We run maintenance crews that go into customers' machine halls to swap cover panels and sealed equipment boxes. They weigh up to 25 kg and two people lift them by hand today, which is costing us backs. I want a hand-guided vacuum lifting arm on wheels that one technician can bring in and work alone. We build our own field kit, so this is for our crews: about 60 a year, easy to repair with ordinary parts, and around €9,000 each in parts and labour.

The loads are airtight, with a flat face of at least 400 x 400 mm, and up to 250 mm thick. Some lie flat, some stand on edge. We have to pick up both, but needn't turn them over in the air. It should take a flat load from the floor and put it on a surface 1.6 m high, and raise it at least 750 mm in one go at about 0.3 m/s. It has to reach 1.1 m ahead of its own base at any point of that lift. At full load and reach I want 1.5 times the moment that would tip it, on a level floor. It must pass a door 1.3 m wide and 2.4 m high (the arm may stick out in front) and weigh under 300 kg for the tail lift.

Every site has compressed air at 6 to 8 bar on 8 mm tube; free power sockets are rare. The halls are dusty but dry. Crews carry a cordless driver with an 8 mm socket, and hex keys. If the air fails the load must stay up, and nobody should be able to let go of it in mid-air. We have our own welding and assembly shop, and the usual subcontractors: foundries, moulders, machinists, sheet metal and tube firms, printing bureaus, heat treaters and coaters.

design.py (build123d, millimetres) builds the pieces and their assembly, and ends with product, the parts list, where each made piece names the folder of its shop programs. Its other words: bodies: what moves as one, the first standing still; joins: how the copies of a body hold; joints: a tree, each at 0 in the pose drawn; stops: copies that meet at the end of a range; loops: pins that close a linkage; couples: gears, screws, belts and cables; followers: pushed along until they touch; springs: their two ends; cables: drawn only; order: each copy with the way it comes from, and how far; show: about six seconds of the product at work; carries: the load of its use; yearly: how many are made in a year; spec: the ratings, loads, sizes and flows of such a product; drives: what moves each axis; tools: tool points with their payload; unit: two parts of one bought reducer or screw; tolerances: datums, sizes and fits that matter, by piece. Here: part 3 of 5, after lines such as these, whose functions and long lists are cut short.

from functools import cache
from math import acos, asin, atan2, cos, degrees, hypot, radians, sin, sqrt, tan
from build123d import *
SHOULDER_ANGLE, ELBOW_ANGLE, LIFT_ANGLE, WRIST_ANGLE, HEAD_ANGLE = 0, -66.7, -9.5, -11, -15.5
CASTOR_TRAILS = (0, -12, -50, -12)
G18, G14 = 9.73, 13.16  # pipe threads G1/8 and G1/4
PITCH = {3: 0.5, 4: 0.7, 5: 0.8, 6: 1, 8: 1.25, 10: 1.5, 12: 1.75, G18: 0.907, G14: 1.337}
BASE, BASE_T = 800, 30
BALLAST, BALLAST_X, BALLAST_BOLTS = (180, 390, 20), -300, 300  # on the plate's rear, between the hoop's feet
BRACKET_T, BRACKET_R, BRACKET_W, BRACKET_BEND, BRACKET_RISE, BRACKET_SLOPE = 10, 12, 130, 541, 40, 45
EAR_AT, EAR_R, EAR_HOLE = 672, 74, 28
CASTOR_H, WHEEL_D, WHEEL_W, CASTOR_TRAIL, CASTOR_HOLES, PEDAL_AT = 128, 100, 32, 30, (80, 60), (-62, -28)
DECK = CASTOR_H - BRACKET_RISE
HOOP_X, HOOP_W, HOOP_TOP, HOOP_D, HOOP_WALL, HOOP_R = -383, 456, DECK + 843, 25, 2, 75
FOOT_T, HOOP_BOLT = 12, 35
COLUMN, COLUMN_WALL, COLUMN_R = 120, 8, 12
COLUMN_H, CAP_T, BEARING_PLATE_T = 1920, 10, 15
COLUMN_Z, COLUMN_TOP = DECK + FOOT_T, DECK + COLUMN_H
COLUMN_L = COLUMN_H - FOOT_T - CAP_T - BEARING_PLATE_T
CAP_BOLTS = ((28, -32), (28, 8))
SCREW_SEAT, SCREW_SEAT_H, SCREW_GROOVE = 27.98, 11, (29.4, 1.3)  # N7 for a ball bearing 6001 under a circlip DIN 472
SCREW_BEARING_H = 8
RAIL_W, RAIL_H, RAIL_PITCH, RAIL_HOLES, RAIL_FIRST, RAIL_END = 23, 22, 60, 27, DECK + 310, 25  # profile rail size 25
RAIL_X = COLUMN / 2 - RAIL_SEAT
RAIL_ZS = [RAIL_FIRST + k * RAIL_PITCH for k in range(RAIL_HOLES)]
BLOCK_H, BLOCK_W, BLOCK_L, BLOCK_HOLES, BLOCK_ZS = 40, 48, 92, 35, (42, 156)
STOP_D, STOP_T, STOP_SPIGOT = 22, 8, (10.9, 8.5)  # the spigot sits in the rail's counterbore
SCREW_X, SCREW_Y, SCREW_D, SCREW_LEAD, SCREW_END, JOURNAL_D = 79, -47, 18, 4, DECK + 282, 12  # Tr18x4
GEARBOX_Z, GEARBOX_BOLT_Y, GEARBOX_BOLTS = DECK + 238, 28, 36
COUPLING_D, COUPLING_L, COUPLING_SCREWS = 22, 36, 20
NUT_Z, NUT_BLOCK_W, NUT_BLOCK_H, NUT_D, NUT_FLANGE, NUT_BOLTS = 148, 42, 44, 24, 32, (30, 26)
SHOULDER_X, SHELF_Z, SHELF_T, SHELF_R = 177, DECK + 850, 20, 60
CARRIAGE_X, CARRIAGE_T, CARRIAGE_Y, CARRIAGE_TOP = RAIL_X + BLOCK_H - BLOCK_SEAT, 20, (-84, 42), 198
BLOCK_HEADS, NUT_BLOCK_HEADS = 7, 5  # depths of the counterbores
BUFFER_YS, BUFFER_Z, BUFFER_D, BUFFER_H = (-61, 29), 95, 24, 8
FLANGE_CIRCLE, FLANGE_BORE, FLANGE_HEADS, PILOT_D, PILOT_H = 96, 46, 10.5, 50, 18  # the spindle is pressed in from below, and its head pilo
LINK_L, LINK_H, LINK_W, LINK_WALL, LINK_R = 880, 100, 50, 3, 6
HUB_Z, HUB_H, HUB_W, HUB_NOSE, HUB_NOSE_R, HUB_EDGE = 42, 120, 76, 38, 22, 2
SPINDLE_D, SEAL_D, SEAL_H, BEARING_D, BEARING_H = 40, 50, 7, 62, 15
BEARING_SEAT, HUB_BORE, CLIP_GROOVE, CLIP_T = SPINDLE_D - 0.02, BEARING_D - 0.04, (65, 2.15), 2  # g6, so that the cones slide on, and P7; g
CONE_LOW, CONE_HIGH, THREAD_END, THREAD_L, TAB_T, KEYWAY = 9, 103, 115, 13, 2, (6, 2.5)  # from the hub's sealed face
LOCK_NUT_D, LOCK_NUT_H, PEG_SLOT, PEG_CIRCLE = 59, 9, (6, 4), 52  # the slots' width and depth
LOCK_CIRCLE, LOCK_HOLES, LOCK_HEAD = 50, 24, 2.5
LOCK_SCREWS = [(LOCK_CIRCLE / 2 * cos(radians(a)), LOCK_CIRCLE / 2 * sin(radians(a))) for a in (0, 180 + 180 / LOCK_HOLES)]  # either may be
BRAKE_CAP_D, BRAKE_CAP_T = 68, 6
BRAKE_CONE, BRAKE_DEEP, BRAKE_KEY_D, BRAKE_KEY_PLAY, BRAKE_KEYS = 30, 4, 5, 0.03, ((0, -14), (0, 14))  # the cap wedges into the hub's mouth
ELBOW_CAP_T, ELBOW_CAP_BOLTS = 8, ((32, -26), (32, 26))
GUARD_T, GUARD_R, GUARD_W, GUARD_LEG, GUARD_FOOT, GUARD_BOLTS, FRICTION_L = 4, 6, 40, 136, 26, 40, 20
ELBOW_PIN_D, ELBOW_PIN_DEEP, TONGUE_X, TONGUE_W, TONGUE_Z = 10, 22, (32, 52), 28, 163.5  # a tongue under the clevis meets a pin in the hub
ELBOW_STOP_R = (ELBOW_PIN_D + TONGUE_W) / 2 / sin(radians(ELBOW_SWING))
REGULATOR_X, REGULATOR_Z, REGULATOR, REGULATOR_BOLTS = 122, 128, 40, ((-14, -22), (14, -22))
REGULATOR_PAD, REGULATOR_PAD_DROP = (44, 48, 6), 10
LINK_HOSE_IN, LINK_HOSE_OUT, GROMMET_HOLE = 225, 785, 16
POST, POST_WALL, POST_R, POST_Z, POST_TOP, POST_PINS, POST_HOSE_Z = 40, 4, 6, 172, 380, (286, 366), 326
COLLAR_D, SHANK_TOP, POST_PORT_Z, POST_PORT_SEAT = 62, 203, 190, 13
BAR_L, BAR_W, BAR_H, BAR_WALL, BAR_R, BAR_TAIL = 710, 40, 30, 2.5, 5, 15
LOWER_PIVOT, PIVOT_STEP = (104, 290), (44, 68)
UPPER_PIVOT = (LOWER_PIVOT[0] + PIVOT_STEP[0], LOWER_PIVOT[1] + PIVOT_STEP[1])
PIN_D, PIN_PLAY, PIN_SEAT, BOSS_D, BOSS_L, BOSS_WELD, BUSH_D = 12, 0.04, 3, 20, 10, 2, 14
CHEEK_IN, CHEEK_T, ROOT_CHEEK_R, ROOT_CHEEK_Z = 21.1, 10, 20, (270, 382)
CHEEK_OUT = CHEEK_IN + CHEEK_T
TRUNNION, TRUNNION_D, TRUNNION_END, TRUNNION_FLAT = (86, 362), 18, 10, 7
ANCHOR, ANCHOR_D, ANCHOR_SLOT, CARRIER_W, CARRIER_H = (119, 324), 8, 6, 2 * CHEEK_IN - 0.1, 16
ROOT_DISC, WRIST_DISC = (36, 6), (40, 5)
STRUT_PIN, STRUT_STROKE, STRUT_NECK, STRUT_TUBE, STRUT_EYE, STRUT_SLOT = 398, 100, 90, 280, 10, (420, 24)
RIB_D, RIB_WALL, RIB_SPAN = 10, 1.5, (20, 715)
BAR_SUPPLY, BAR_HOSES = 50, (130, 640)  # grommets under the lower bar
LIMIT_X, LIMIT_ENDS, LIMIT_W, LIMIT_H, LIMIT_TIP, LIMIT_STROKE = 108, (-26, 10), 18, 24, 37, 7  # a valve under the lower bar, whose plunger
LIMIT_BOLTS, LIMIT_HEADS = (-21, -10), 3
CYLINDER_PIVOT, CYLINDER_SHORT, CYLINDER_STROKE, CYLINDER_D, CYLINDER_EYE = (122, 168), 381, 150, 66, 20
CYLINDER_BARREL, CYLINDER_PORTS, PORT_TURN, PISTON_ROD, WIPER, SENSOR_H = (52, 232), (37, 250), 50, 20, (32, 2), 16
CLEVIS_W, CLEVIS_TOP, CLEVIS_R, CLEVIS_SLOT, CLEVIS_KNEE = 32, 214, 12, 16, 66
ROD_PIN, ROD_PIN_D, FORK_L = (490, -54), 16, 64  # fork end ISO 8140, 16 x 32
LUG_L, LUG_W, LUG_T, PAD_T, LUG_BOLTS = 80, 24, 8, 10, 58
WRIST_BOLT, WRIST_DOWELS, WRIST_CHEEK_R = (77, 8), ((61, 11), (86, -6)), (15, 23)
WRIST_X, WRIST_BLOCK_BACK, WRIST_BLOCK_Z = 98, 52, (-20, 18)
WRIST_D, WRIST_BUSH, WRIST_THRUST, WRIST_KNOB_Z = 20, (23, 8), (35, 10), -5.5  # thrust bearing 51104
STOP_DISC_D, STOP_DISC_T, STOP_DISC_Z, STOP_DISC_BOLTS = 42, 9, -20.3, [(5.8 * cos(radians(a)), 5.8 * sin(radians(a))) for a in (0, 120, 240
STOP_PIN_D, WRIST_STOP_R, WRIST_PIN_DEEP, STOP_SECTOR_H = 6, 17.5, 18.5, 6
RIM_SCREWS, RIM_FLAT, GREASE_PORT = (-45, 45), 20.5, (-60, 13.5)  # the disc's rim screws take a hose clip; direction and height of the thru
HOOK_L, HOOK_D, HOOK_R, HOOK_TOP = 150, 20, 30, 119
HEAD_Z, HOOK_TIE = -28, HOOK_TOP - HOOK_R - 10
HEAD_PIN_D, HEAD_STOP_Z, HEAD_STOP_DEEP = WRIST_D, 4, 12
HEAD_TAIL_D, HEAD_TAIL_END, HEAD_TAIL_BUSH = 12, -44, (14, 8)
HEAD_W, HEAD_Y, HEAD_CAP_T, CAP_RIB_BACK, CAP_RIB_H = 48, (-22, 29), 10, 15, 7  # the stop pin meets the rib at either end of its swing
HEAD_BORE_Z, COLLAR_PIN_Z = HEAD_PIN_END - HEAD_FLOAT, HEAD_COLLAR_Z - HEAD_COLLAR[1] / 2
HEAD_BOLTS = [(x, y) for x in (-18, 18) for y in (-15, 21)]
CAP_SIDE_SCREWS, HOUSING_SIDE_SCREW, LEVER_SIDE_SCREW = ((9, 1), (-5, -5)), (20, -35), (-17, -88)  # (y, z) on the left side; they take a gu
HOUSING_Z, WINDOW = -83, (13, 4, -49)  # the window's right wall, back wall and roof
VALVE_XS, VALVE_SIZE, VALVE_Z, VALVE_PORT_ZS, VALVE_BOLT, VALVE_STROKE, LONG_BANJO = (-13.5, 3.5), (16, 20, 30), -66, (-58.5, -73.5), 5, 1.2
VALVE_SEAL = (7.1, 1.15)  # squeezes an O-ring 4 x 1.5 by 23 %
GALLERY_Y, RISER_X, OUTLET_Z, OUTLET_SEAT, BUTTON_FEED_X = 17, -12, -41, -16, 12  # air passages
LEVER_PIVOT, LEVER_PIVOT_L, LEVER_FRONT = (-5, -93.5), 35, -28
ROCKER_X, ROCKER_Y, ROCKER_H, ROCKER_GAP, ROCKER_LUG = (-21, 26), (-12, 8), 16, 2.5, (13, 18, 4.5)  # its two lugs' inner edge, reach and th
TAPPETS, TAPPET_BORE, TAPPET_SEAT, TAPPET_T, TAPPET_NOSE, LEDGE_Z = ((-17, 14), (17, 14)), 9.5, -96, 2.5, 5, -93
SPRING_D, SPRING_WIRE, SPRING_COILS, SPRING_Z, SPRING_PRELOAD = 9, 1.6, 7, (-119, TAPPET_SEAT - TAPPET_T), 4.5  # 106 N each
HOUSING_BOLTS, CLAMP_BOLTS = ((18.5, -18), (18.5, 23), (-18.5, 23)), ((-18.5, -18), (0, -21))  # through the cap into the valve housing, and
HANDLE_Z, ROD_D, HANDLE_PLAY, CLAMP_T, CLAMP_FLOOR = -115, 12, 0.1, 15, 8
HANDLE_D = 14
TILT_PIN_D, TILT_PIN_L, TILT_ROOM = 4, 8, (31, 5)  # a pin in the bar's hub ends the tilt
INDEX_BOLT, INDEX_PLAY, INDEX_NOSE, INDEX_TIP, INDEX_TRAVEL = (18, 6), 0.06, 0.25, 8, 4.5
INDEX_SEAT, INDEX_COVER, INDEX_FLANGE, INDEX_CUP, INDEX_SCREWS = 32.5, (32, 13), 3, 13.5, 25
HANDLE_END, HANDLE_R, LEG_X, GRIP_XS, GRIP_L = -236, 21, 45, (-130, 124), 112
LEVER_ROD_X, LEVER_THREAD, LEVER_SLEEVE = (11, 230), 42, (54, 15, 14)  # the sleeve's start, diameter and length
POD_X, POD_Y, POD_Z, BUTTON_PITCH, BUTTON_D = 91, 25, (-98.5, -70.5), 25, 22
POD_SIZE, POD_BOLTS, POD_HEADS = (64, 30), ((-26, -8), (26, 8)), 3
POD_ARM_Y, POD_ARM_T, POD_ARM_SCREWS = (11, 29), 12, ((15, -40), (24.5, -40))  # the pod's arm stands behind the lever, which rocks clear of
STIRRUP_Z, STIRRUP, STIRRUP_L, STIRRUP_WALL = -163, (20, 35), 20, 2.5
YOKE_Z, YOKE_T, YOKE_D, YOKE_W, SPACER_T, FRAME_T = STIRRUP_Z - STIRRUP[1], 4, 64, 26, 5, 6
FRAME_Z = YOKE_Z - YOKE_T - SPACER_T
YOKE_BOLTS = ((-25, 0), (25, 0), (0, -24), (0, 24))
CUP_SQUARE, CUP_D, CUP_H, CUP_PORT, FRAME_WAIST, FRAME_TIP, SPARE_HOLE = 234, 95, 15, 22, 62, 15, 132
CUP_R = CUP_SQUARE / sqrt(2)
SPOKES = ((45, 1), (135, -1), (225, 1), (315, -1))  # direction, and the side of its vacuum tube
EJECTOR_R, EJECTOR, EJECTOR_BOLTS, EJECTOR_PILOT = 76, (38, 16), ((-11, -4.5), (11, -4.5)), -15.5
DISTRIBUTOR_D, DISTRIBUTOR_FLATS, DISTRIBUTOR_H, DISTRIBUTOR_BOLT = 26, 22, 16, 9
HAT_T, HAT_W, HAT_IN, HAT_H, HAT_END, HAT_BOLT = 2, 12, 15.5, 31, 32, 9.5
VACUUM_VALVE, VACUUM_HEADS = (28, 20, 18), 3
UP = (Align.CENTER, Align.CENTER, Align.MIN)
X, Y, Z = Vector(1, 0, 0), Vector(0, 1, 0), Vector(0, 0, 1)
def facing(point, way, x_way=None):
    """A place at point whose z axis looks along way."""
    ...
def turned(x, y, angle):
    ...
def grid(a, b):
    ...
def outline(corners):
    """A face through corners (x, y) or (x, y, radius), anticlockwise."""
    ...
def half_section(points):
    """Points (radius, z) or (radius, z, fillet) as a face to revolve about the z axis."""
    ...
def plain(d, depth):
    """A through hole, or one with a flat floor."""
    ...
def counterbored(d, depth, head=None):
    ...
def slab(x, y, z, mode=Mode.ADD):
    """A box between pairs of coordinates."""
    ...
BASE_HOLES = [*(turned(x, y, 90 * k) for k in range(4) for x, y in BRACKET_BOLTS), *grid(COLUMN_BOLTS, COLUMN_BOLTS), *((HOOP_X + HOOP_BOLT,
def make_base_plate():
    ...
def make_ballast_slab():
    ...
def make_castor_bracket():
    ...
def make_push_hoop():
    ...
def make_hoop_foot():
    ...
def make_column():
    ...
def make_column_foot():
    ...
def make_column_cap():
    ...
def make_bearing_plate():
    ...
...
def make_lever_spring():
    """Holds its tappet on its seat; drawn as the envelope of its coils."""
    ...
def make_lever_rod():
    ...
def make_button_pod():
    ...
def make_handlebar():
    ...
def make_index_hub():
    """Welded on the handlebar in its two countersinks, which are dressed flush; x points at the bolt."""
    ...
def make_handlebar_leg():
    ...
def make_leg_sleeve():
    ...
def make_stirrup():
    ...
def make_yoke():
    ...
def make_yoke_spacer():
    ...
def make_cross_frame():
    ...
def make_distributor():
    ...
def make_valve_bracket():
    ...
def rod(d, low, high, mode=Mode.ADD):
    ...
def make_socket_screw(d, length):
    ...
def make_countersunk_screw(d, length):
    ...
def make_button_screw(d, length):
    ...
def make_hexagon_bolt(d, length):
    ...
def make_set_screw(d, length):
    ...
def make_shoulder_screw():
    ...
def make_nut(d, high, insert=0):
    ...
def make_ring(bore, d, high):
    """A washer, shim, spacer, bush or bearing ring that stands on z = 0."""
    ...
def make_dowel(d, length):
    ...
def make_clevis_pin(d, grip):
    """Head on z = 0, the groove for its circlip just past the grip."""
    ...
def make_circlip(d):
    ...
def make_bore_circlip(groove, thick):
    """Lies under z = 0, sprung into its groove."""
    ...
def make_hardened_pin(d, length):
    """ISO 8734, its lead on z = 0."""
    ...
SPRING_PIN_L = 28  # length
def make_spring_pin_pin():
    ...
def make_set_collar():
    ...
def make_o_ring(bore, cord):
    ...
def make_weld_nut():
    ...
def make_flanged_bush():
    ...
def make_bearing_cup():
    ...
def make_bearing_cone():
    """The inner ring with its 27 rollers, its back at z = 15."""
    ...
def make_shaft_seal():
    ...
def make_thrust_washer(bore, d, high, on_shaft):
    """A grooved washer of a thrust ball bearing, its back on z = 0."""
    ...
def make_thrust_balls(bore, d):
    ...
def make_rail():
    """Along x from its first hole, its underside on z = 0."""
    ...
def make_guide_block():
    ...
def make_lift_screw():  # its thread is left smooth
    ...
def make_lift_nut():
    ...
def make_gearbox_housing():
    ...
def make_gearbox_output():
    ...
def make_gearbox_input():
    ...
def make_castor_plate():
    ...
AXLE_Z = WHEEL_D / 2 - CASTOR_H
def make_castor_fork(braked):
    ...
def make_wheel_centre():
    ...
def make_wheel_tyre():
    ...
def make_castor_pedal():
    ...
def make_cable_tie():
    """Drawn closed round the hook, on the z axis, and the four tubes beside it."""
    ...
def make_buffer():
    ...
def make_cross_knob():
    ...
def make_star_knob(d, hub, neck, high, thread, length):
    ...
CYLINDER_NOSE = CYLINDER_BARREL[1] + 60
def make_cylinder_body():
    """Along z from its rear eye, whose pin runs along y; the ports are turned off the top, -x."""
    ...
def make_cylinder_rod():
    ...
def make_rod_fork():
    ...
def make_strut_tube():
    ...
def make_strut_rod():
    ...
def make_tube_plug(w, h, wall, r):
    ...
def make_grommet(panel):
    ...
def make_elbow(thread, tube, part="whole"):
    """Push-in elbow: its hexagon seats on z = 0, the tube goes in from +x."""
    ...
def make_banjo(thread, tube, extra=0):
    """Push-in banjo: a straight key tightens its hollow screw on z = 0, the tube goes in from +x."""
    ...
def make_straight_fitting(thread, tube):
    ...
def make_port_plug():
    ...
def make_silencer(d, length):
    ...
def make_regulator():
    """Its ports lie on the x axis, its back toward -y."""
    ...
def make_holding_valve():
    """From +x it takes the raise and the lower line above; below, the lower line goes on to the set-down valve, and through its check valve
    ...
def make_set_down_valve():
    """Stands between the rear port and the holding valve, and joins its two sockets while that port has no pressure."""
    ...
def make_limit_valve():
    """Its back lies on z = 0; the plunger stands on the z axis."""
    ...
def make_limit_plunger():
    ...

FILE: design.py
def make_lift_valve():
    """Its back, with the supply port, lies on y = 0; outlet and exhaust face -y."""
    w, deep, high = VALVE_SIZE
    with BuildPart() as valve:
        with BuildSketch(Plane.XZ):
            RectangleRounded(w, high, 2.5)
        extrude(amount=deep)
        with Locations(*(facing((0, -deep, z - VALVE_Z), -Y) for z in VALVE_PORT_ZS)):
            plain(5, 5)
        with Locations(facing((0, 0, VALVE_PORT_ZS[0] - VALVE_Z), Y)):
            plain(2.5, 5)
        with Locations(*(facing((s * VALVE_BOLT, 0, 0), Y) for s in (-1, 1))):
            Hole(3.2 / 2)
        with Locations((0, -deep / 2, 0)):
            rod(4.1, -high / 2, -high / 2 + 4, Mode.SUBTRACT)
            rod(5.6, -high / 2 + 4, -high / 2 + 8 + VALVE_STROKE, Mode.SUBTRACT)
    return valve.part


PLUNGER_Z = LEVER_PIVOT[1] + ROCKER_H / 2


def make_valve_plunger():
    collar = VALVE_Z - VALVE_SIZE[2] / 2 + 4 - PLUNGER_Z
    with BuildPart() as plunger:
        revolve(half_section([(0, 0), (0.6, 0), (2, 1.2), (2, collar), (2.75, collar), (2.75, collar + 4), (0, collar + 4)]))
    return plunger.part


BUTTON_TOP, BUTTON_PORTS = 39, (-18, -6, 6, 18)  # inlet and outlet of the red button, then of the green


def make_button_valve():
    """Two push-button valves in one body, under z = 0, each with its own two push-in sockets below."""
    with BuildPart() as valve:
        slab((-30, 30), (-12, 12), (-18, 0))
        with GridLocations(BUTTON_PITCH, 0, 2, 1):
            rod(BUTTON_D, 0, BUTTON_TOP - 2)
            rod(19.1, BUTTON_TOP - 10, BUTTON_TOP - 3, Mode.SUBTRACT)
            rod(18.1, BUTTON_TOP - 3, BUTTON_TOP, Mode.SUBTRACT)
        with Locations(*POD_BOLTS):
            plain(3, 8)
        with Locations(*(facing((x, 0, -18), -Z) for x in BUTTON_PORTS)):
            plain(4.1, 10)
    return valve.part


def make_button():
    with BuildPart() as button:
        revolve(half_section([(0, -7), (9.5, -7), (9.5, -3), (9, -3), (9, -0.5), (8.5, 0), (0, 0)]))
    return button.part


def make_grip(bar):
    bore = bar / 2 - 0.2  # stretched over the bar
    with BuildPart() as grip:
        revolve(half_section([(bore, 0), (13, 0), (14, 1), (14, 11), (13, 11.5), (14, 12), (14, 14), (12.8, 18), (12.8, GRIP_L - 6), (12, GRIP_L - 5.5), (12.8, GRIP_L - 5), (12.8, GRIP_L - 2), (11, GRIP_L),
                              (0, GRIP_L), (0, GRIP_L - 5), (bore, GRIP_L - 5)]))
        with BuildSketch(Plane.XZ):  # the collar's lug, with its screw
            add(outline([(8, 1), (19, 1, 3), (19, 12, 5), (12, 26), (8, 26)]))
        extrude(amount=6, both=True)
        with Locations(*(facing((15, side * 6, 6), side * Y) for side in (-1, 1))):
            Cylinder(2.7, 2.4)
    return grip.part


# On the left the supply, the outlet to the ejectors' nozzles and that to their vents; on the right the pilots that reset and set it. Each with the way that its elbow points.
VACUUM_PORTS = [((side * VACUUM_VALVE[0] / 2, y, z), side * X, way) for side, y, z, way in ((-1, -5.5, 14, -Y), (-1, -5.5, 5, -Y), (-1, 5.5, 14, Y), (1, 5.5, 14, -Y), (1, 5.5, 5, -Y))]


def make_vacuum_valve():
    with BuildPart() as valve:
        Box(*VACUUM_VALVE, align=UP)
        chamfer(valve.edges().filter_by(Axis.X), 0.8)
        with Locations((0, 0, VACUUM_VALVE[2])), GridLocations(2 * HAT_BOLT, 0, 2, 1):
            counterbored(3, VACUUM_VALVE[2], VACUUM_HEADS)
        with Locations(*(facing((9, -VACUUM_VALVE[1] / 2, z), -Y) for z in (4, 14))):  # spare fixing holes
            plain(3, 4)
        with Locations(*(facing(at, way) for at, way, _ in VACUUM_PORTS)):
            plain(5, 5)
    return valve.part


def make_ejector():
    """Air comes in at -x and leaves at +x; the vacuum port, behind its non-return valve, faces +y. The line that holds its vent open passes through by a socket on each side."""
    length, side = EJECTOR
    with BuildPart() as ejector:
        Box(length, side, side)
        chamfer(ejector.edges().filter_by(Axis.X), 0.8)
        with Locations(*EJECTOR_BOLTS):
            Hole(3.2 / 2)
        with Locations(facing((-length / 2, 0, 0), -X), facing((length / 2, 0, 0), X), facing((-6, side / 2, 0), Y)):
            plain(5, 5)
            plain(1.5, side / 2)
        with Locations(*(facing((EJECTOR_PILOT, s * side / 2, 0), s * Y) for s in (-1, 1))):
            plain(4.1, 5)
        Cylinder(0.75, length, rotation=(0, 90, 0), mode=Mode.SUBTRACT)
    return ejector.part


def make_tube_stopper():
    with BuildPart() as stopper:
        rod(4, -5, 4)
        rod(6, 4, 9)
    return stopper.part


def make_cup_back():
    with BuildPart() as back:
        revolve(half_section([(0, 0), (9, 0), (9, -1.5), (36, -1.5), (38, -3), (38, -10), (9, -10), (8, -12.5), (0, -12.5)]))
        plain(8, 11)
        with BuildSketch(Plane.XY.offset(-2)), Locations((0, CUP_PORT)):
            RegularPolygon(11 / 2, 6, major_radius=False)
        extrude(amount=FRAME_T + 2)
        with Locations((0, CUP_PORT, 0)):
            Hole(3 / 2)
            with Locations((0, 0, FRAME_T)):
                plain(5, 5)
    return back.part


def make_cup_lip():
    r = CUP_D / 2
    with BuildPart() as lip:
        revolve(half_section([(36, -1.5), (41, -1.5), (43, -3.5), (43, -9.5), (42, -10.5), (r, 1 - CUP_H), (r, -CUP_H), (r - 3, -CUP_H), (36, -12), (33, -12), (33, -10), (38, -10), (38, -3)]))
    return lip.part


# ---------------------------------------------------------------- where the links stand
def on(frame, points, way, x_way=None):
    return [frame * facing(point, way, x_way) for point in points]


def both_sides(frame, points, out):
    """Places on the right and then the left face of a pair, looking outward; points are (x, z)."""
    return [frame * facing((x, side * out, z), side * Y, X) for side in (-1, 1) for x, z in points]


def strut_frame(start, end):
    """In the post's frame: z from one pin toward the other, and their distance."""
    dx, dz = end[0] - start[0], end[1] - start[1]
    return ELBOW * Pos(start[0], 0, start[1]) * Rot(0, 90 - degrees(atan2(dz, dx)), 0), hypot(dx, dz)


def on_bar(pivot, point, lift=LIFT_ANGLE):
    x, z = turned(*point, lift)
    return pivot[0] + x, pivot[1] + z


FLOOR, FLIP, SIDEWAYS = Location(), Rot(180, 0, 0), Rot(90, 0, 0)
BRACKETS = [Pos(0, 0, DECK) * Rot(0, 0, 45 + 90 * k) for k in range(4)]
CASTOR_PLATES = [at * Pos(EAR_AT, 0, BRACKET_RISE) * Rot(0, 0, -45) for at in BRACKETS]
CASTORS = [Pos(at.position) * Rot(0, 0, trail + 180) for at, trail in zip(CASTOR_PLATES, CASTOR_TRAILS)]
WHEELS = [at * Pos(-CASTOR_TRAIL, 0, AXLE_Z) * SIDEWAYS for at in CASTORS]
FREE, BRAKED = (0, 3), (1, 2)
PEDALS = [CASTORS[k] * Pos(PEDAL_AT[0], 0, PEDAL_AT[1]) for k in BRAKED]
HOOP_FEET = [Pos(HOOP_X, s * HOOP_W / 2, DECK) for s in (-1, 1)]
SCREW, GEARBOX, CARRIAGE = Pos(SCREW_X, SCREW_Y, 0), Pos(SCREW_X, SCREW_Y, GEARBOX_Z), Pos(0, 0, SHELF_Z)
COUPLING, NUT_BLOCK = SCREW * Pos(0, 0, SCREW_END - 1), SCREW * Pos(0, 0, SHELF_Z + NUT_Z)
SHOULDER = Pos(SHOULDER_X, 0, SHELF_Z)
LINK = SHOULDER * Rot(0, 0, SHOULDER_ANGLE)
ELBOW = LINK * Pos(LINK_L, 0, 0) * Rot(0, 0, ELBOW_ANGLE)
HUBS = [LINK * Pos(0, 0, HUB_Z), LINK * Pos(LINK_L, 0, HUB_TOP) * Rot(0, 180, 0)]
SPINDLES = [SHOULDER * Pos(0, 0, HUB_Z), ELBOW * Pos(0, 0, HUB_TOP) * Rot(0, 180, 0)]
BEARINGS = [Pos(0, 0, CONE_LOW + BEARING_H) * FLIP, Pos(0, 0, CONE_HIGH - BEARING_H)]
GUARD = HUBS[1] * facing((-HUB_NOSE, 0, HUB_H / 2), -X, Z)
FILTER_Y = (LINK_W + REGULATOR) / 2 + REGULATOR_PAD[2]
FILTER = LINK * Pos(REGULATOR_X, FILTER_Y, REGULATOR_Z)
LOWER, UPPER = (ELBOW * Pos(x, 0, z) * Rot(0, -LIFT_ANGLE, 0) for x, z in (LOWER_PIVOT, UPPER_PIVOT))
BOSSES = [at for bar in (LOWER, UPPER) for at in both_sides(bar, ((0, 0), (BAR_L, 0)), BAR_W / 2)]
LUG, LIMIT = LOWER * Pos(ROD_PIN[0], 0, -BAR_H / 2 - PAD_T) * FLIP, LOWER * Pos(LIMIT_X, 0, -BAR_H / 2) * FLIP
CYLINDER, CYLINDER_NOW = strut_frame(CYLINDER_PIVOT, on_bar(LOWER_PIVOT, ROD_PIN))
STRUT, STRUT_NOW = strut_frame(ANCHOR, on_bar(UPPER_PIVOT, (STRUT_PIN, 0)))
FORK = CYLINDER * Pos(0, 0, CYLINDER_NOW)
REAR_PORT, FRONT_PORT = (CYLINDER * Rot(0, 0, -PORT_TURN) * facing((1 - CYLINDER_D / 2, 0, z), -X, way) for z, way in zip(CYLINDER_PORTS, (Z, -Z)))
HOLDING = REAR_PORT * Pos(0, 0, SENSOR_H)
WRIST = ELBOW * Pos(on_bar(LOWER_PIVOT, (BAR_L, 0))[0], 0, on_bar(LOWER_PIVOT, (BAR_L, 0))[1])
BLOCK = WRIST * Pos(WRIST_X, 0, 0)
HOOK = BLOCK * Rot(0, 0, WRIST_ANGLE)
SLEEVE = HOOK * Pos(HOOK_L, 0, HEAD_Z)
HEAD = SLEEVE * Rot(0, 0, 90 + HEAD_ANGLE)
THRUSTS = [BLOCK * Pos(0, 0, WRIST_THRUST_Z), HEAD * Pos(0, 0, -HEAD_CAP_T) * FLIP]
INDEX = HEAD * Location(INDEX_FACE)
LEVER, POD = HEAD * Pos(0, 0, LEVER_PIVOT[1]), HEAD * Pos(POD_X, POD_Y, POD_Z[0])

VALVES = [HEAD * Pos(x, WINDOW[1], VALVE_Z) for x in VALVE_XS]
VALVE_FRONT = WINDOW[1] - VALVE_SIZE[1]
YOKE, DISTRIBUTOR = HEAD * Pos(0, 0, YOKE_Z), HEAD * Pos(0, 0, YOKE_Z) * Rot(0, 0, 45)
VACUUM = YOKE * Pos(0, 0, HAT_H)
EJECTORS = [HEAD * Rot(0, 0, angle) * Pos(EJECTOR_R, 0, FRAME_Z + EJECTOR[1] / 2) * Rot(90 - 90 * side, 0, 0) for angle, side in SPOKES]
CUPS = [HEAD * Rot(0, 0, angle) * Pos(CUP_R, 0, FRAME_Z - FRAME_T) * Rot(0, 0, 90 - 90 * side) for angle, side in SPOKES]

# ---- screws, pins and fittings: each place looks the way that its piece comes from
AT = {
    "Castor bolt": [at for plate in CASTOR_PLATES for at in on(plate, [(x, y, -3) for x, y in grid(*CASTOR_HOLES)], -Z, X)],
    "Bracket screw": on(FLOOR, [(x, y, DECK + BRACKET_T) for x, y in BASE_HOLES[:12]], Z),
    "Foot bolt": on(FLOOR, [(x, y, COLUMN_Z) for x, y in BASE_HOLES[12:18]], Z),
    "Ballast screw": on(FLOOR, [(x, y, DECK + BALLAST[2]) for x, y in BASE_HOLES[18:]], Z),
    "Rail screw": on(FLOOR, [(RAIL_X + RAIL_H - 9, 0, z) for z in RAIL_ZS[1:-1]], X),
    "Rail stop": on(FLOOR, [(RAIL_X + RAIL_H, 0, RAIL_ZS[k]) for k in (0, -1)], X, Z),
    "Rail stop screw": on(FLOOR, [(RAIL_X + RAIL_H + STOP_T, 0, RAIL_ZS[k]) for k in (0, -1)], X),
    "Gearbox screw": on(GEARBOX, [(COLUMN / 2 - SCREW_X + 5, GEARBOX_BOLT_Y, s * GEARBOX_BOLTS / 2) for s in (-1, 1)], X),
    "Coupling screw": on(COUPLING, [(10.5, 0, s * COUPLING_SCREWS / 2) for s in (-1, 1)], X),
    "Nut set screw": on(NUT_BLOCK, [(0, -NUT_D / 2 - 8, 0)], -Y),
    "Bearing plate screw": on(FLOOR, [(x, y, COLUMN_TOP) for x, y in CAP_BOLTS], Z),
    "Block screw": on(CARRIAGE, [(CARRIAGE_X + CARRIAGE_T - BLOCK_HEADS, y, z) for y, z in BLOCK_BOLTS], X),
    "Nut block screw": on(CARRIAGE, [(CARRIAGE_X + CARRIAGE_T - NUT_BLOCK_HEADS, y, z) for y, z in NUT_BLOCK_BOLTS], X),
    "Buffer": on(CARRIAGE, [(CARRIAGE_X + CARRIAGE_T, y, BUFFER_Z) for y in BUFFER_YS], X),
    "Flange screw": on(SHOULDER, [(x, y, FLANGE_HEADS - SHELF_T) for x, y in FLANGE_BOLTS], -Z),
    "Brake key": on(SPINDLES[0], [(x, y, THREAD_END - 10) for x, y in BRAKE_KEYS], Z),
    "Lock screw": [at * Pos(*LOCK_SCREWS[0], CONE_HIGH + TAB_T + LOCK_NUT_H - LOCK_HEAD) for at in SPINDLES],
    "Link grommet": [LINK * facing((LINK_HOSE_IN, LINK_W / 2, REGULATOR_Z), Y), LINK * facing((LINK_HOSE_OUT, 0, LINK_Z - LINK_H / 2), -Z)],
    "Regulator screw": on(FILTER, [(x, REGULATOR / 2 - 5, z) for x, z in REGULATOR_BOLTS], Y),
    "Inlet elbow": on(FILTER, [(-REGULATOR / 2, 0, 0)], -X, -Z),
    "Regulator outlet": on(FILTER, [(REGULATOR / 2, 0, 0)], X),
    "Elbow cap screw": on(HUBS[1], [(x, y, SPINDLE_NOSE - 5) for x, y in ELBOW_CAP_BOLTS], Z),
    "Guard screw": on(GUARD, [(s * GUARD_BOLTS / 2, 0, GUARD_T) for s in (-1, 1)], Z),
    "Friction screw": on(HUBS[1], [(-SPINDLE_MIDDLE / 2 - FRICTION_L, 0, HUB_H / 2)], -X),
    "Elbow stop pin": on(HUBS[1], [(ELBOW_STOP_R, 0, ELBOW_PIN_DEEP)], -Z),
    "Port plug": on(ELBOW, [(0, 0, SHANK_TOP)], Z),
    "Supply elbow": [ELBOW * facing((-POST_PORT_SEAT, 0, POST_PORT_Z), -X, Z), HEAD * facing((HEAD_X[0], GALLERY_Y, VALVE_PORT_ZS[0]), -X, Z)],
    "Post grommet": [ELBOW * facing((side * POST / 2, 0, POST_HOSE_Z), side * X) for side in (-1, 1)],
    "Pivot pin": on(ELBOW, [(x, 0, z) for x, z in ROOT_PINS], -Y) + on(WRIST, [(x, 0, z) for x, z in WRIST_PINS], -Y),
    "Post shim": both_sides(ELBOW, ROOT_PINS[:2], POST / 2),
    "Root cheek screw": both_sides(ELBOW, ROOT_PINS, CHEEK_OUT),
    "Root disc": both_sides(ELBOW, (TRUNNION, ANCHOR), CHEEK_OUT),
    "Root disc screw": both_sides(ELBOW, (TRUNNION, ANCHOR), CHEEK_OUT + ROOT_DISC[1]),
    "Pivot bush": BOSSES,
    "Bar grommet": on(LOWER, [(x, 0, -BAR_H / 2) for x in (BAR_SUPPLY, *BAR_HOSES)], -Z),
    "Bar plug": [bar * facing((BAR_L + BAR_TAIL, 0, 0), X, Y) for bar in (LOWER, UPPER)],
    "Lug screw": on(LUG, [(s * LUG_BOLTS / 2, 0, LUG_T) for s in (-1, 1)], Z),
    "Limit valve screw": on(LIMIT, [(x, 0, LIMIT_H - LIMIT_HEADS) for x in LIMIT_BOLTS], Z),
    "Strut boss": both_sides(UPPER, [(STRUT_PIN, 0)], BAR_W / 2),
    "Strut pin screw": both_sides(UPPER, [(STRUT_PIN, 0)], STRUT_PIN_END),
    "Clevis pin": on(CYLINDER, [(0, -CLEVIS_W / 2, 0)], -Y),
    "Fork pin": on(FORK, [(0, -ROD_PIN_D, 0)], -Y),
    "Wrist cheek screw": both_sides(WRIST, WRIST_PINS, CHEEK_OUT),
    "Wrist dowel": both_sides(WRIST, WRIST_DOWELS, CHEEK_IN - 10),
    "Wrist disc": both_sides(WRIST, [WRIST_BOLT], CHEEK_OUT),
    "Wrist disc screw": both_sides(WRIST, [WRIST_BOLT], CHEEK_OUT + WRIST_DISC[1]),
    "Wrist bush": [BLOCK * facing((0, 0, WRIST_THRUST_Z - 0.5 - WRIST_BUSH[1]), Z), BLOCK * facing((0, 0, WRIST_BLOCK_Z[0] + WRIST_BUSH[1]), -Z)],
    "Wrist stop pin": on(BLOCK, [(-WRIST_STOP_R, 0, WRIST_BLOCK_Z[0] + WRIST_PIN_DEEP)], -Z),
    "Stop disc screw": on(HOOK, [(x, y, STOP_DISC_Z - STOP_DISC_T + 5.5) for x, y in STOP_DISC_BOLTS], -Z),
    "Rim screw": [HOOK * facing(way * RIM_FLAT + Z * (STOP_DISC_Z - STOP_DISC_T / 2), way) for way in RIM_WAYS],
    "Grease plug": on(BLOCK, [GREASE_WAY * CHEEK_IN + Z * GREASE_PORT[1]], GREASE_WAY),
    "Cable tie": [HOOK * facing((0, 0, HOOK_TIE), Z, -X), *on(HOOK, [(x, 0, HOOK_TOP) for x in (HOOK_R + 10, HOOK_L - HOOK_R - 10)], X, Z), HOOK * facing((HOOK_L, 0, HOOK_TIE), -Z, X)],
    "Head stop pin": on(SLEEVE, [((HEAD_PIN_D - PIN_PLAY) / 2 - HEAD_STOP_DEEP, 0, HEAD_STOP_Z)], X),
    "Collar pin": on(SLEEVE, [(SPRING_PIN_L / 2, 0, COLLAR_PIN_Z)], X, Y),
    "Side screw": on(HEAD, [(HEAD_X[0], y, z) for y, z in (*CAP_SIDE_SCREWS, HOUSING_SIDE_SCREW, LEVER_SIDE_SCREW)], -X),
    "Head cap screw": on(HEAD, [(x, y, -5.5) for x, y in HEAD_BOLTS], Z),
    "Tail bush": on(HEAD, [(0, 0, HEAD_TAIL_END)], Z),
    "Valve O-ring": on(HEAD, [(x, WINDOW[1] + VALVE_SEAL[1] / 2, VALVE_PORT_ZS[0]) for x in VALVE_XS], -Y),
    "Riser plug": on(HEAD, [(RISER_X, GALLERY_Y, HOUSING_Z + 0.5)], -Z),
    "Gallery plug": on(HEAD, [(HEAD_X[1], GALLERY_Y, VALVE_PORT_ZS[0])], X),
    "Valve screw": on(HEAD, [(x + s * VALVE_BOLT, VALVE_FRONT, VALVE_Z) for x in VALVE_XS for s in (-1, 1)], -Y),
    "Valve silencer": on(HEAD, [(x, VALVE_FRONT, VALVE_PORT_ZS[1]) for x in VALVE_XS], -Y, X),
    "Long elbow": on(HEAD, [(VALVE_XS[1], VALVE_FRONT, VALVE_PORT_ZS[0])], -Y, -X),
    "Head elbow": [*on(HEAD, [(VALVE_XS[0], VALVE_FRONT, VALVE_PORT_ZS[0]), (RISER_X, OUTLET_SEAT, OUTLET_Z)], -Y, -X), HEAD * facing((BUTTON_FEED_X, HEAD_Y[1], VALVE_PORT_ZS[0]), Y, X - Z)],
    "Lever pivot screw": on(HEAD, [(LEVER_PIVOT[0], HEAD_Y[0], LEVER_PIVOT[1])], -Y),
    "Tappet": on(HEAD, [(x, y, TAPPET_SEAT) for x, y in TAPPETS], Z),
    "Lever spring": on(HEAD, [(x, y, SPRING_Z[0]) for x, y in TAPPETS], Z),
    "Housing screw": on(HEAD, [(x, y, HANDLE_Z - CLAMP_FLOOR) for x, y in HOUSING_BOLTS], -Z),
    "Clamp screw": on(HEAD, [(x, y, HANDLE_Z - CLAMP_FLOOR) for x, y in CLAMP_BOLTS], -Z),
    "Index screw": on(INDEX, [(s * INDEX_SCREWS / 2, 0, INDEX_FLANGE) for s in (-1, 1)], Z),
    "Button valve screw": on(POD, [(x, y, POD_Z[1] - POD_Z[0] - POD_HEADS) for x, y in POD_BOLTS], Z),
    "Pod screw": on(HEAD, [(HEAD_X[1] + POD_ARM_T, y, z) for y, z in POD_ARM_SCREWS], X),
    "Handlebar grip": on(HEAD, [(GRIP_XS[0], 0, HANDLE_Z)], -X, -Z),
    "Grip": on(LEVER, [(GRIP_XS[1], 0, 0)], X, -Z),
    "Tilt pin": on(HEAD, [Z * HANDLE_Z + TILT_WAY * TILT_ROOT], TILT_WAY),
    "Stirrup screw": on(YOKE, [(s * LEG_X, 0, -YOKE_T) for s in (-1, 1)], -Z),
    "Stirrup nut": on(YOKE, [(s * LEG_X, 0, STIRRUP_WALL) for s in (-1, 1)], Z, Y),
    "Yoke screw": on(YOKE, [(x, y, HAT_T if x else 0) for x, y in YOKE_BOLTS], Z),
    "Yoke nut": on(HEAD, [(x, y, FRAME_Z - FRAME_T) for x, y in YOKE_BOLTS], -Z),
    "Distributor screw": on(YOKE, [(0, s * DISTRIBUTOR_BOLT, DISTRIBUTOR_H) for s in (-1, 1)], Z),
    "Distributor elbow": on(YOKE, [(0, 0, DISTRIBUTOR_H)], Z, X / 2 - Y),
    "Distributor fitting": [DISTRIBUTOR * Rot(0, 0, 90 * k) * facing((DISTRIBUTOR_FLATS / 2, 0, DISTRIBUTOR_H / 2), X, Y) for k in range(4)],
    "Vacuum valve screw": on(VACUUM, [(s * HAT_BOLT, 0, VACUUM_VALVE[2] - VACUUM_HEADS) for s in (-1, 1)], Z),
    "Vacuum valve nut": on(VACUUM, [(s * HAT_BOLT, 0, -HAT_T) for s in (-1, 1)], -Z),
    "Vacuum valve elbow": [VACUUM * facing(*port) for port in VACUUM_PORTS[:3]],
    "Pilot fitting": [VACUUM * facing(*port) for port in VACUUM_PORTS[3:]],
    "Ejector screw": [at * facing((x, y, side * EJECTOR[1] / 2), side * Z) for at, (_, side) in zip(EJECTORS, SPOKES) for x, y in EJECTOR_BOLTS],
    "Ejector inlet": [at * facing((-EJECTOR[0] / 2, 0, 0), -X, Y) for at in EJECTORS],
    "Ejector silencer": [at * facing((EJECTOR[0] / 2, 0, 0), X, Y) for at in EJECTORS],
    "Ejector elbow": [at * facing((-6, EJECTOR[1] / 2, 0), Y, X) for at in EJECTORS],
    "Tube stopper": on(EJECTORS[0], [(EJECTOR_PILOT, EJECTOR[1] / 2, 0)], Y),
    "Cup screw": [at * Pos(0, 0, FRAME_T) for at in CUPS],
    "Cup elbow": [at * facing((0, CUP_PORT, FRAME_T), Z, -side * X) for at, (_, side) in zip(CUPS, SPOKES)],
}

if __name__ == "__main__":
    def many(places, piece):
        return [at * piece for at in places]

    castor_plate, wheel_centre, wheel_tyre, button = make_castor_plate(), make_wheel_centre(), make_wheel_tyre(), make_button()
    assembly = Compound(children=[
        Pos(0, 0, DECK - BASE_T) * make_base_plate(),  # Base plate-1
        *many(BRACKETS, make_castor_bracket()),  # Castor bracket
        *[CASTOR_PLATES[k] * castor_plate for k in FREE],  # Castor plate
        *[CASTORS[k] * make_castor_fork(False) for k in FREE],  # Castor fork
        *[WHEELS[k] * wheel_centre for k in FREE],  # Castor wheel
        *[WHEELS[k] * wheel_tyre for k in FREE],  # Castor tyre
        *[CASTOR_PLATES[k] * castor_plate for k in BRAKED],  # Braked castor plate
        *[CASTORS[k] * make_castor_fork(True) for k in BRAKED],  # Braked castor fork
        *[WHEELS[k] * wheel_centre for k in BRAKED],  # Braked castor wheel
        *[WHEELS[k] * wheel_tyre for k in BRAKED],  # Braked castor tyre
        *many(PEDALS, make_castor_pedal()),  # Braked castor pedal
        *many(AT["Castor bolt"], make_hexagon_bolt(8, 12)),  # Castor bolt
        *many(AT["Bracket screw"], make_button_screw(10, 30)),  # Bracket screw
        Pos(BALLAST_X, 0, DECK) * make_ballast_slab(),  # Ballast slab-1
        *many(AT["Ballast screw"], make_button_screw(10, 40)),  # Ballast screw
        *many(HOOP_FEET, make_hoop_foot()),  # Hoop foot
        HOOP_FEET[0] * Pos(0, 0, FOOT_T) * make_push_hoop(),  # Push hoop-1
        Pos(0, 0, DECK) * make_column_foot(),  # Column foot-1
        Pos(0, 0, COLUMN_Z) * make_column(),  # Column-1
        Pos(0, 0, COLUMN_Z + COLUMN_L) * make_column_cap(),  # Column cap-1
        *many(AT["Foot bolt"], make_hexagon_bolt(10, 30)),  # Foot bolt
        facing((RAIL_X, 0, RAIL_FIRST), X, Z) * make_rail(),  # Rail-1
        *many(AT["Rail screw"], make_socket_screw(6, 20)),  # Rail screw
        *many(AT["Rail stop"], make_rail_stop()),  # Rail stop
        *many(AT["Rail stop screw"], make_socket_screw(6, 40)),  # Rail stop screw
        GEARBOX * make_gearbox_housing(),  # Gearbox housing-1
        GEARBOX * make_gearbox_output(),  # Gearbox output-1
        GEARBOX * facing((0, 0, 0), Y) * make_gearbox_input(),  # Gearbox input-1
        *many(AT["Gearbox screw"], make_socket_screw(5, 12)),  # Gearbox screw
        COUPLING * make_coupling(),  # Coupling-1
        *many(AT["Coupling screw"], make_set_screw(5, 5)),  # Coupling screw
        SCREW * Pos(0, 0, SCREW_END) * make_lift_screw(),  # Lift screw-1
        Pos(0, 0, COLUMN_TOP - BEARING_PLATE_T) * make_bearing_plate(),  # Bearing plate-1
        *many(AT["Bearing plate screw"], make_socket_screw(8, 25)),  # Bearing plate screw
        SCREW * Pos(0, 0, COLUMN_TOP - SCREW_SEAT_H) * make_ring(17.2, 28, SCREW_BEARING_H),  # Screw bearing outer-1
        SCREW * Pos(0, 0, COLUMN_TOP - SCREW_SEAT_H) * make_ring(JOURNAL_D, 17.1, SCREW_BEARING_H),  # Screw bearing inner-1
        SCREW * Pos(0, 0, COLUMN_TOP - SCREW_SEAT_H + SCREW_BEARING_H) * FLIP * make_bore_circlip(SCREW_GROOVE[0], 1.2),  # Screw circlip-1
        SCREW * Pos(0, 0, COLUMN_TOP - SCREW_SEAT_H + SCREW_BEARING_H) * make_ring(12.2, 16.5, 4),  # Screw spacer-1
        SCREW * Pos(0, 0, COLUMN_TOP + 1) * make_nut(12, 10.8, 3.6),  # Screw lock nut-1

        *many(on(CARRIAGE, [(RAIL_X, 0, z) for z in BLOCK_ZS], X, Z), make_guide_block()),  # Guide block
        NUT_BLOCK * make_nut_block(),  # Nut block-1
        NUT_BLOCK * Pos(0, 0, -NUT_BLOCK_H / 2) * make_lift_nut(),  # Lift nut-1
        *many(AT["Nut set screw"], make_set_screw(5, 8)),  # Nut set screw
        CARRIAGE * facing((CARRIAGE_X, 0, 0), X, Y) * make_carriage_plate(),  # Carriage plate-1
        SHOULDER * make_shelf(),  # Shelf-1
        *many(AT["Block screw"], make_socket_screw(6, 16)),  # Block screw
        *many(AT["Nut block screw"], make_socket_screw(5, 25)),  # Nut block screw
        *many(AT["Buffer"], make_buffer()),  # Buffer
        SHOULDER * make_shoulder_flange(),  # Shoulder flange-1
        *many(AT["Flange screw"], make_socket_screw(10, 25)),  # Flange screw
        SPINDLES[0] * make_shoulder_spindle(),  # Shoulder spindle-1
        *many(AT["Brake key"], make_hardened_pin(BRAKE_KEY_D, 16)),  # Brake key
        SPINDLES[0] * Pos(0, 0, HUB_H) * make_brake_cap(),  # Brake cap-1
        SPINDLES[0] * Pos(0, 0, HUB_H + BRAKE_CAP_T) * Rot(0, 0, 32) * make_cross_knob(),  # Shoulder knob-1

        HUBS[0] * make_shoulder_hub(),  # Shoulder hub-1
        HUBS[1] * make_elbow_hub(),  # Elbow hub-1
        LINK * Pos(0, 0, LINK_Z) * make_swing_tube(),  # Swing tube-1
        *many([hub * at for hub in HUBS for at in BEARINGS], make_bore_circlip(CLIP_GROOVE[0], CLIP_T)),  # Hub circlip
        *many([hub * at for hub in HUBS for at in BEARINGS], make_bearing_cup()),  # Bearing cup
        *many([spindle * at for spindle in SPINDLES for at in BEARINGS], make_bearing_cone()),  # Bearing cone
        *many(HUBS, make_shaft_seal()),  # Shaft seal
        *many(SPINDLES, make_seal_ring()),  # Seal ring
        *many([at * Pos(0, 0, CONE_HIGH) for at in SPINDLES], make_tab_washer()),  # Tab washer
        *many([at * Pos(0, 0, CONE_HIGH + TAB_T) for at in SPINDLES], make_slotted_nut()),  # Slotted nut
        *many(AT["Lock screw"], make_socket_screw(3, 8)),  # Lock screw
        *many(AT["Link grommet"], make_grommet(LINK_WALL)),  # Link grommet
        LINK * facing((REGULATOR_X, LINK_W / 2, REGULATOR_Z), Y, -X) * make_regulator_pad(),  # Regulator pad-1
        FILTER * make_regulator(),  # Filter regulator-1
        *many(AT["Regulator screw"], make_socket_screw(4, 40)),  # Regulator screw
        *many(AT["Inlet elbow"], make_elbow(G14, 8)),  # Inlet elbow
        *many(AT["Regulator outlet"], make_straight_fitting(G18, 6)),  # Regulator outlet
        *many(AT["Elbow stop pin"], make_hardened_pin(ELBOW_PIN_D, 30)),  # Elbow stop pin
        HUBS[1] * Pos(0, 0, HUB_H) * make_elbow_cap(),  # Elbow cap-1
        *many(AT["Elbow cap screw"], make_socket_screw(5, 12)),  # Elbow cap screw
        GUARD * make_elbow_guard(),  # Elbow guard-1
        *many(AT["Guard screw"], make_button_screw(5, 12)),  # Guard screw
        *many(AT["Friction screw"], make_set_screw(8, FRICTION_L)),  # Friction screw
        HUBS[1] * Pos(0, 0, SPINDLE_NOSE) * make_elbow(G18, 6, "body"),  # Rotary elbow body-1
        SPINDLES[1] * Pos(0, 0, SPINDLE_NOSE) * make_elbow(G18, 6, "stud"),  # Rotary elbow stud-1

        SPINDLES[1] * make_elbow_spindle(),  # Elbow spindle-1
        ELBOW * make_post(),  # Post-1
        ELBOW * Pos(0, 0, POST_TOP) * make_tube_plug(POST, POST, POST_WALL, POST_R),  # Post plug-1
        *many(AT["Port plug"], make_port_plug()),  # Port plug
        *many(AT["Supply elbow"], make_banjo(G18, 6)),  # Supply elbow
        *many(AT["Post grommet"], make_grommet(POST_WALL)),  # Post grommet
        ELBOW * make_cylinder_clevis(),  # Cylinder clevis-1
        ELBOW * Pos(0, -CHEEK_IN, 0) * SIDEWAYS * make_root_cheek_right(),  # Root cheek right-1
        ELBOW * Pos(0, CHEEK_IN, 0) * SIDEWAYS * make_root_cheek_left(),  # Root cheek left-1
        *many(AT["Pivot pin"], make_pivot_pin()),  # Pivot pin
        *many(AT["Post shim"], make_ring(PIN_D + 0.1, 18, CHEEK_IN - POST / 2)),  # Post shim
        *many(AT["Root cheek screw"], make_countersunk_screw(6, 16)),  # Root cheek screw
        ELBOW * Pos(TRUNNION[0], 0, TRUNNION[1]) * SIDEWAYS * make_trunnion(),  # Trunnion-1
        ELBOW * Pos(ANCHOR[0], 0, ANCHOR[1]) * SIDEWAYS * make_anchor_pin(),  # Anchor pin-1
        ELBOW * Pos(ANCHOR[0], 0, ANCHOR[1]) * make_spring_carrier(),  # Spring carrier-1
        ELBOW * Pos(TRUNNION[0], 0, TRUNNION[1] + TRUNNION_FLAT) * make_star_knob(44, 14, 15, 15, 8, 55),  # Balance knob-1
        ELBOW * Pos(TRUNNION[0], 0, TRUNNION[1] - TRUNNION_FLAT) * FLIP * make_nut(8, 6.8, 2.4),  # Balance nut-1
        *many(AT["Root disc"], make_root_disc()),  # Root disc
        *many(AT["Root disc screw"], make_countersunk_screw(5, 16)),  # Root disc screw

        LOWER * make_lower_bar(),  # Lower bar-1
        UPPER * make_upper_bar(),  # Upper bar-1
        *many(BOSSES, make_bar_boss()),  # Bar boss
        *many(AT["Pivot bush"], make_flanged_bush()),  # Pivot bush
        UPPER * Pos(RIB_SPAN[0], 0, (BAR_H + RIB_D) / 2) * make_bar_rib(),  # Bar rib-1
        LUG * Pos(0, 0, -PAD_T) * make_lug_pad(),  # Lug pad-1
        LUG * make_rod_lug(),  # Rod lug-1
        *many(AT["Lug screw"], make_countersunk_screw(8, 16)),  # Lug screw
        *many(AT["Bar grommet"], make_grommet(BAR_WALL)),  # Bar grommet
        *many(AT["Bar plug"], make_tube_plug(BAR_W, BAR_H, BAR_WALL, BAR_R)),  # Bar plug
        STRUT * make_strut_tube(),  # Gas spring tube-1
        STRUT * Pos(0, 0, STRUT_NOW) * make_strut_rod(),  # Gas spring rod-1
        *many(AT["Strut boss"], make_strut_boss()),  # Strut boss
        UPPER * Pos(STRUT_PIN, 0, 0) * SIDEWAYS * make_strut_pin(),  # Strut pin-1
        *many(AT["Strut pin screw"], make_button_screw(5, 8)),  # Strut pin screw
        LIMIT * make_limit_valve(),  # Limit valve-1
        LIMIT * make_limit_plunger(),  # Limit plunger-1
        *many(AT["Limit valve screw"], make_socket_screw(3, 25)),  # Limit valve screw

        CYLINDER * make_cylinder_body(),  # Cylinder body-1
        CYLINDER * Pos(0, 0, CYLINDER_NOSE - WIPER[1]) * make_ring(PISTON_ROD, *WIPER),  # Rod wiper-1
        FORK * Pos(0, 0, -CYLINDER_SHORT) * make_cylinder_rod(),  # Cylinder rod-1
        FORK * Pos(0, 0, -FORK_L - 8) * make_nut(16, 8),  # Rod nut-1
        FORK * make_rod_fork(),  # Rod fork-1
        *many(AT["Clevis pin"], make_clevis_pin(PIN_D, CLEVIS_W)),  # Clevis pin
        *many(AT["Fork pin"], make_clevis_pin(ROD_PIN_D, 2 * ROD_PIN_D)),  # Fork pin
        AT["Clevis pin"][0] * Pos(0, 0, -CLEVIS_W - 1.15) * make_circlip(PIN_D),  # Clevis circlip-1
        AT["Fork pin"][0] * Pos(0, 0, -2 * ROD_PIN_D - 1.15) * make_circlip(ROD_PIN_D),  # Fork circlip-1
        REAR_PORT * make_set_down_valve(),  # Set-down valve-1
        HOLDING * make_holding_valve(),  # Holding valve-1
        FRONT_PORT * make_banjo(G18, 4, SENSOR_H / 2),  # Cylinder elbow-1

        WRIST * Pos(0, -CHEEK_IN, 0) * SIDEWAYS * make_wrist_cheek_right(),  # Wrist cheek right-1
        WRIST * Pos(0, CHEEK_IN, 0) * SIDEWAYS * make_wrist_cheek_left(),  # Wrist cheek left-1
        *many(AT["Wrist cheek screw"], make_countersunk_screw(6, 16)),  # Wrist cheek screw
        BLOCK * make_wrist_block(),  # Wrist block-1
        *many(AT["Wrist dowel"], make_dowel(5, 18)),  # Wrist dowel
        *many(AT["Wrist disc"], make_wrist_disc()),  # Wrist disc
        *many(AT["Wrist disc screw"], make_countersunk_screw(6, 25)),  # Wrist disc screw
        *many(AT["Wrist bush"], make_ring(WRIST_D, *WRIST_BUSH)),  # Wrist bush
        THRUSTS[0] * make_thrust_washer(WRIST_D, *WRIST_THRUST, False),  # Wrist bearing seat-1
        THRUSTS[0] * Pos(0, 0, WRIST_THRUST[1] / 2) * make_thrust_balls(WRIST_D, WRIST_THRUST[0]),  # Wrist bearing balls-1
        THRUSTS[0] * Pos(0, 0, WRIST_THRUST[1]) * FLIP * make_thrust_washer(WRIST_D, *WRIST_THRUST, True),  # Wrist bearing race-1
        *many(AT["Wrist stop pin"], make_hardened_pin(STOP_PIN_D, 24)),  # Wrist stop pin
        BLOCK * facing(((WRIST_D - PIN_PLAY) / 2 + 16, 0, WRIST_KNOB_Z), X) * make_star_knob(32, 14, 9, 11, 6, 16),  # Wrist knob-1
        *many(AT["Grease plug"], make_set_screw(3, 3)),  # Grease plug
        HOOK * Pos(0, 0, WRIST_RING_Z) * make_wrist_ring(),  # Wrist ring-1
        HOOK * make_wrist_spindle(),  # Wrist spindle-1
        HOOK * make_hook(),  # Hook-1
        SLEEVE * make_head_spindle(),  # Head spindle-1
        *many(AT["Cable tie"], make_cable_tie()),  # Cable tie
        HOOK * Pos(0, 0, STOP_DISC_Z) * make_stop_disc(),  # Stop disc-1
        *many(AT["Stop disc screw"], make_socket_screw(5, 12)),  # Stop disc screw
        *many(AT["Rim screw"], make_button_screw(4, 6)),  # Rim screw
        *many(AT["Head stop pin"], make_hardened_pin(STOP_PIN_D, 24)),  # Head stop pin
        SLEEVE * Pos(0, 0, COLLAR_PIN_Z) * make_set_collar(),  # Head collar-1
        *many(AT["Collar pin"], make_spring_pin_pin()),  # Collar pin

        HEAD * make_head_cap(),  # Head cap-1
        HEAD * Pos(0, 0, -HEAD_CAP_T) * make_ring(HEAD_PIN_D, WRIST_BUSH[0], HEAD_CAP_T),  # Head bush-1
        THRUSTS[1] * make_thrust_washer(HEAD_PIN_D, *WRIST_THRUST, False),  # Head bearing seat-1
        THRUSTS[1] * Pos(0, 0, WRIST_THRUST[1] / 2) * make_thrust_balls(HEAD_PIN_D, WRIST_THRUST[0]),  # Head bearing balls-1
        THRUSTS[1] * Pos(0, 0, WRIST_THRUST[1]) * FLIP * make_thrust_washer(HEAD_PIN_D, *WRIST_THRUST, True),  # Head bearing race-1
        HEAD * make_valve_housing(),  # Valve housing-1
        *many(AT["Side screw"], make_button_screw(4, 6)),  # Side screw
        *many(AT["Head cap screw"], make_socket_screw(5, 16)),  # Head cap screw
        *many(AT["Tail bush"], make_ring(HEAD_TAIL_D, *HEAD_TAIL_BUSH)),  # Tail bush
        *many(AT["Valve O-ring"], make_o_ring(4, 1.5)),  # Valve O-ring
        *many(AT["Riser plug"], make_set_screw(5, 5)),  # Riser plug
        *many(AT["Gallery plug"], make_button_screw(5, 5)),  # Gallery plug
        *many(VALVES, make_lift_valve()),  # Lift valve
        *many([HEAD * Pos(x, WINDOW[1] - VALVE_SIZE[1] / 2, PLUNGER_Z) for x in VALVE_XS], make_valve_plunger()),  # Valve plunger
        *many(AT["Valve screw"], make_socket_screw(3, 25)),  # Valve screw
        *many(AT["Valve silencer"], make_silencer(8, 11)),  # Valve silencer
        *many(AT["Head elbow"], make_banjo(5, 4)),  # Head elbow
        *many(AT["Long elbow"], make_banjo(5, 4, LONG_BANJO)),  # Long elbow
        HEAD * make_lever_housing(),  # Lever housing-1
        *many(AT["Housing screw"], make_socket_screw(5, 50)),  # Housing screw
        *many(AT["Lever pivot screw"], make_shoulder_screw()),  # Lever pivot screw
        LEVER * make_rocker(),  # Rocker-1
        *many(AT["Tappet"], make_tappet()),  # Tappet
        *many(AT["Lever spring"], make_lever_spring()),  # Lever spring
        LEVER * facing((LEVER_ROD_X[0], 0, 0), X) * make_lever_rod(),  # Lever rod-1
        LEVER * facing((ROCKER_X[1], 0, 0), X, Y) * make_nut(12, 10.8),  # Lever nut-1
        LEVER * facing((LEVER_SLEEVE[0], 0, 0), X) * make_ring(ROD_D - 0.4, *LEVER_SLEEVE[1:]),  # Lever sleeve-1
        HEAD * Pos(POD_X, 0, 0) * make_button_pod(),  # Button pod-1
        POD * make_button_valve(),  # Button valve-1
        POD * Pos(-BUTTON_PITCH / 2, 0, BUTTON_TOP) * button,  # Release button-1
        POD * Pos(BUTTON_PITCH / 2, 0, BUTTON_TOP) * button,  # Grip button-1
        *many(AT["Button valve screw"], make_socket_screw(3, 30)),  # Button valve screw
        *many(AT["Pod screw"], make_socket_screw(4, 20)),  # Pod screw
        *many(AT["Grip"], make_grip(ROD_D)),  # Grip
        HEAD * Pos(0, 0, HANDLE_Z) * make_clamp_cap(),  # Clamp cap-1
        *many(AT["Clamp screw"], make_socket_screw(5, 16)),  # Clamp screw
        INDEX * make_index_body(),  # Index body-1
        *many(AT["Index screw"], make_socket_screw(3, 8)),  # Index screw
        INDEX * Pos(0, 0, -INDEX_TRAVEL) * make_index_pin(),  # Index pin-1
        INDEX * Pos(0, 0, -INDEX_TRAVEL) * make_index_spring(),  # Index spring-1
        INDEX * Pos(0, 0, INDEX_CUP) * make_star_knob(20, 10, 7, 7, 4, 25),  # Index knob-1

        HEAD * Pos(0, 0, HANDLE_Z) * make_handlebar(),  # Handlebar-1
        HEAD * facing((0, 0, HANDLE_Z), X, INDEX_WAY) * make_index_hub(),  # Index hub-1
        *many(AT["Tilt pin"], make_hardened_pin(TILT_PIN_D, TILT_PIN_L)),  # Tilt pin
        *many(AT["Handlebar grip"], make_grip(HANDLE_D)),  # Handlebar grip
        HEAD * Pos(-LEG_X, 0, STIRRUP_Z) * make_handlebar_leg(),  # Handlebar leg-1
        HEAD * Pos(LEG_X, 0, STIRRUP_Z) * make_leg_sleeve(),  # Leg sleeve-1
        *many([HEAD * Pos(s * LEG_X, 0, STIRRUP_Z - STIRRUP[1] / 2) for s in (-1, 1)], make_stirrup()),  # Stirrup
        YOKE * Pos(0, 0, -YOKE_T) * make_yoke(),  # Yoke-1
        *many(AT["Stirrup screw"], make_button_screw(6, 12)),  # Stirrup screw
        *many(AT["Stirrup nut"], make_weld_nut()),  # Stirrup nut
        HEAD * Pos(0, 0, FRAME_Z) * make_yoke_spacer(),  # Yoke spacer-1
        HEAD * Pos(0, 0, FRAME_Z - FRAME_T) * make_cross_frame(),  # Cross frame-1
        *many(AT["Yoke screw"], make_socket_screw(5, 25)),  # Yoke screw
        *many(AT["Yoke nut"], make_nut(5, 4.7, 1.5)),  # Yoke nut
        DISTRIBUTOR * make_distributor(),  # Distributor-1
        *many(AT["Distributor screw"], make_socket_screw(3, 20)),  # Distributor screw
        *many(AT["Distributor elbow"], make_elbow(5, 4)),  # Distributor elbow
        *many(AT["Distributor fitting"], make_straight_fitting(5, 4)),  # Distributor fitting
        YOKE * make_valve_bracket(),  # Valve bracket-1
        VACUUM * make_vacuum_valve(),  # Vacuum valve-1
        *many(AT["Vacuum valve screw"], make_socket_screw(3, 25)),  # Vacuum valve screw
        *many(AT["Vacuum valve nut"], make_nut(3, 2.4, 1.6)),  # Vacuum valve nut
        *many(AT["Vacuum valve elbow"], make_elbow(5, 4)),  # Vacuum valve elbow
        *many(AT["Pilot fitting"], make_elbow(5, 4)),  # Pilot fitting
        *many(EJECTORS, make_ejector()),  # Ejector
        *many(AT["Ejector screw"], make_socket_screw(3, 20)),  # Ejector screw
        *many(AT["Ejector inlet"], make_straight_fitting(5, 4)),  # Ejector inlet
        *many(AT["Ejector silencer"], make_silencer(12, 19)),  # Ejector silencer
        *many(AT["Ejector elbow"], make_elbow(5, 4)),  # Ejector elbow
        *many(AT["Tube stopper"], make_tube_stopper()),  # Tube stopper
        *many(CUPS, make_cup_back()),  # Cup back
        *many(CUPS, make_cup_lip()),  # Cup lip
        *many(AT["Cup screw"], make_button_screw(8, 16)),  # Cup screw
        *many(AT["Cup elbow"], make_elbow(5, 4)),  # Cup elbow
    ])


# ---------------------------------------------------------------- the product
def spot(frame, point=(0, 0, 0)):
    return [round(v, 4) for v in (frame * Pos(*point)).position]


def aim(frame, way=Z):
    return [round(v, 6) for v in ((frame * Pos(*way)).position - frame.position).normalized()]


def ids(*names):
    """Copies by name: "Pin-2" is one, ("Pin", 1, 3) those numbers, and "Pin" all that AT lists, or the only one."""
    found = []
    for name in names:
        if isinstance(name, tuple):
            found += [f"{name[0]}-{k}" for k in name[1:]]
        else:
            found += [name] if name[-1].isdigit() else [f"{name}-{k + 1}" for k in range(len(AT.get(name, [0])))]
    return found


def made(folder, material, finish, **more):
    return {"folder": folder, "material": material, "finish": finish, **more}


def unit(name, material, finish, grams, *threads):
    return {"bought": name, "material": material, "finish": finish, "grams": grams, **({"threads": list(threads)} if threads else {})}


def thread(male, d, start, way, length, pitch=None):
    """From start, length deep against way."""
    return {"male": male, "d": d, "pitch": pitch or PITCH[d], "from": list(start), "to": list(Vector(start) - way * length)}


def stud(d, length):
    return thread(True, d, (0, 0, 0), Z, length)


BLUE, RED, BLACK = "#1f4887 paint", "#e03c41 paint", "#222326 paint"
BLUE_ANODISED, NAVY_ANODISED, BLACK_ANODISED = "#0f55ad anodised aluminium", "#27477f anodised aluminium", "#222326 anodised aluminium"
S235, S355, C45, ALU, INOX = "mild steel S235", "structural steel S355", "steel C45", "aluminium 6061-T6", "stainless steel 304"
FREE_CUTTING, CHROME_STEEL = "free-cutting steel 11SMnPb30", "bearing steel 100Cr6"
CASTOR, BRAKED_CASTOR = "short-trail swivel castor, plate 100 x 85, 100 x 32 polyurethane on nylon, 200 kg", "short-trail swivel castor with brake, plate 100 x 85, 100 x 32 polyurethane on nylon, 200 kg"
MITRE, LEAD_SCREW = "mitre gearbox 1:1, 12 mm shafts, 8 mm drive hexagon, 6 N m", "lead screw Tr18x4, 1655 long, ends machined, with flanged bronze nut"
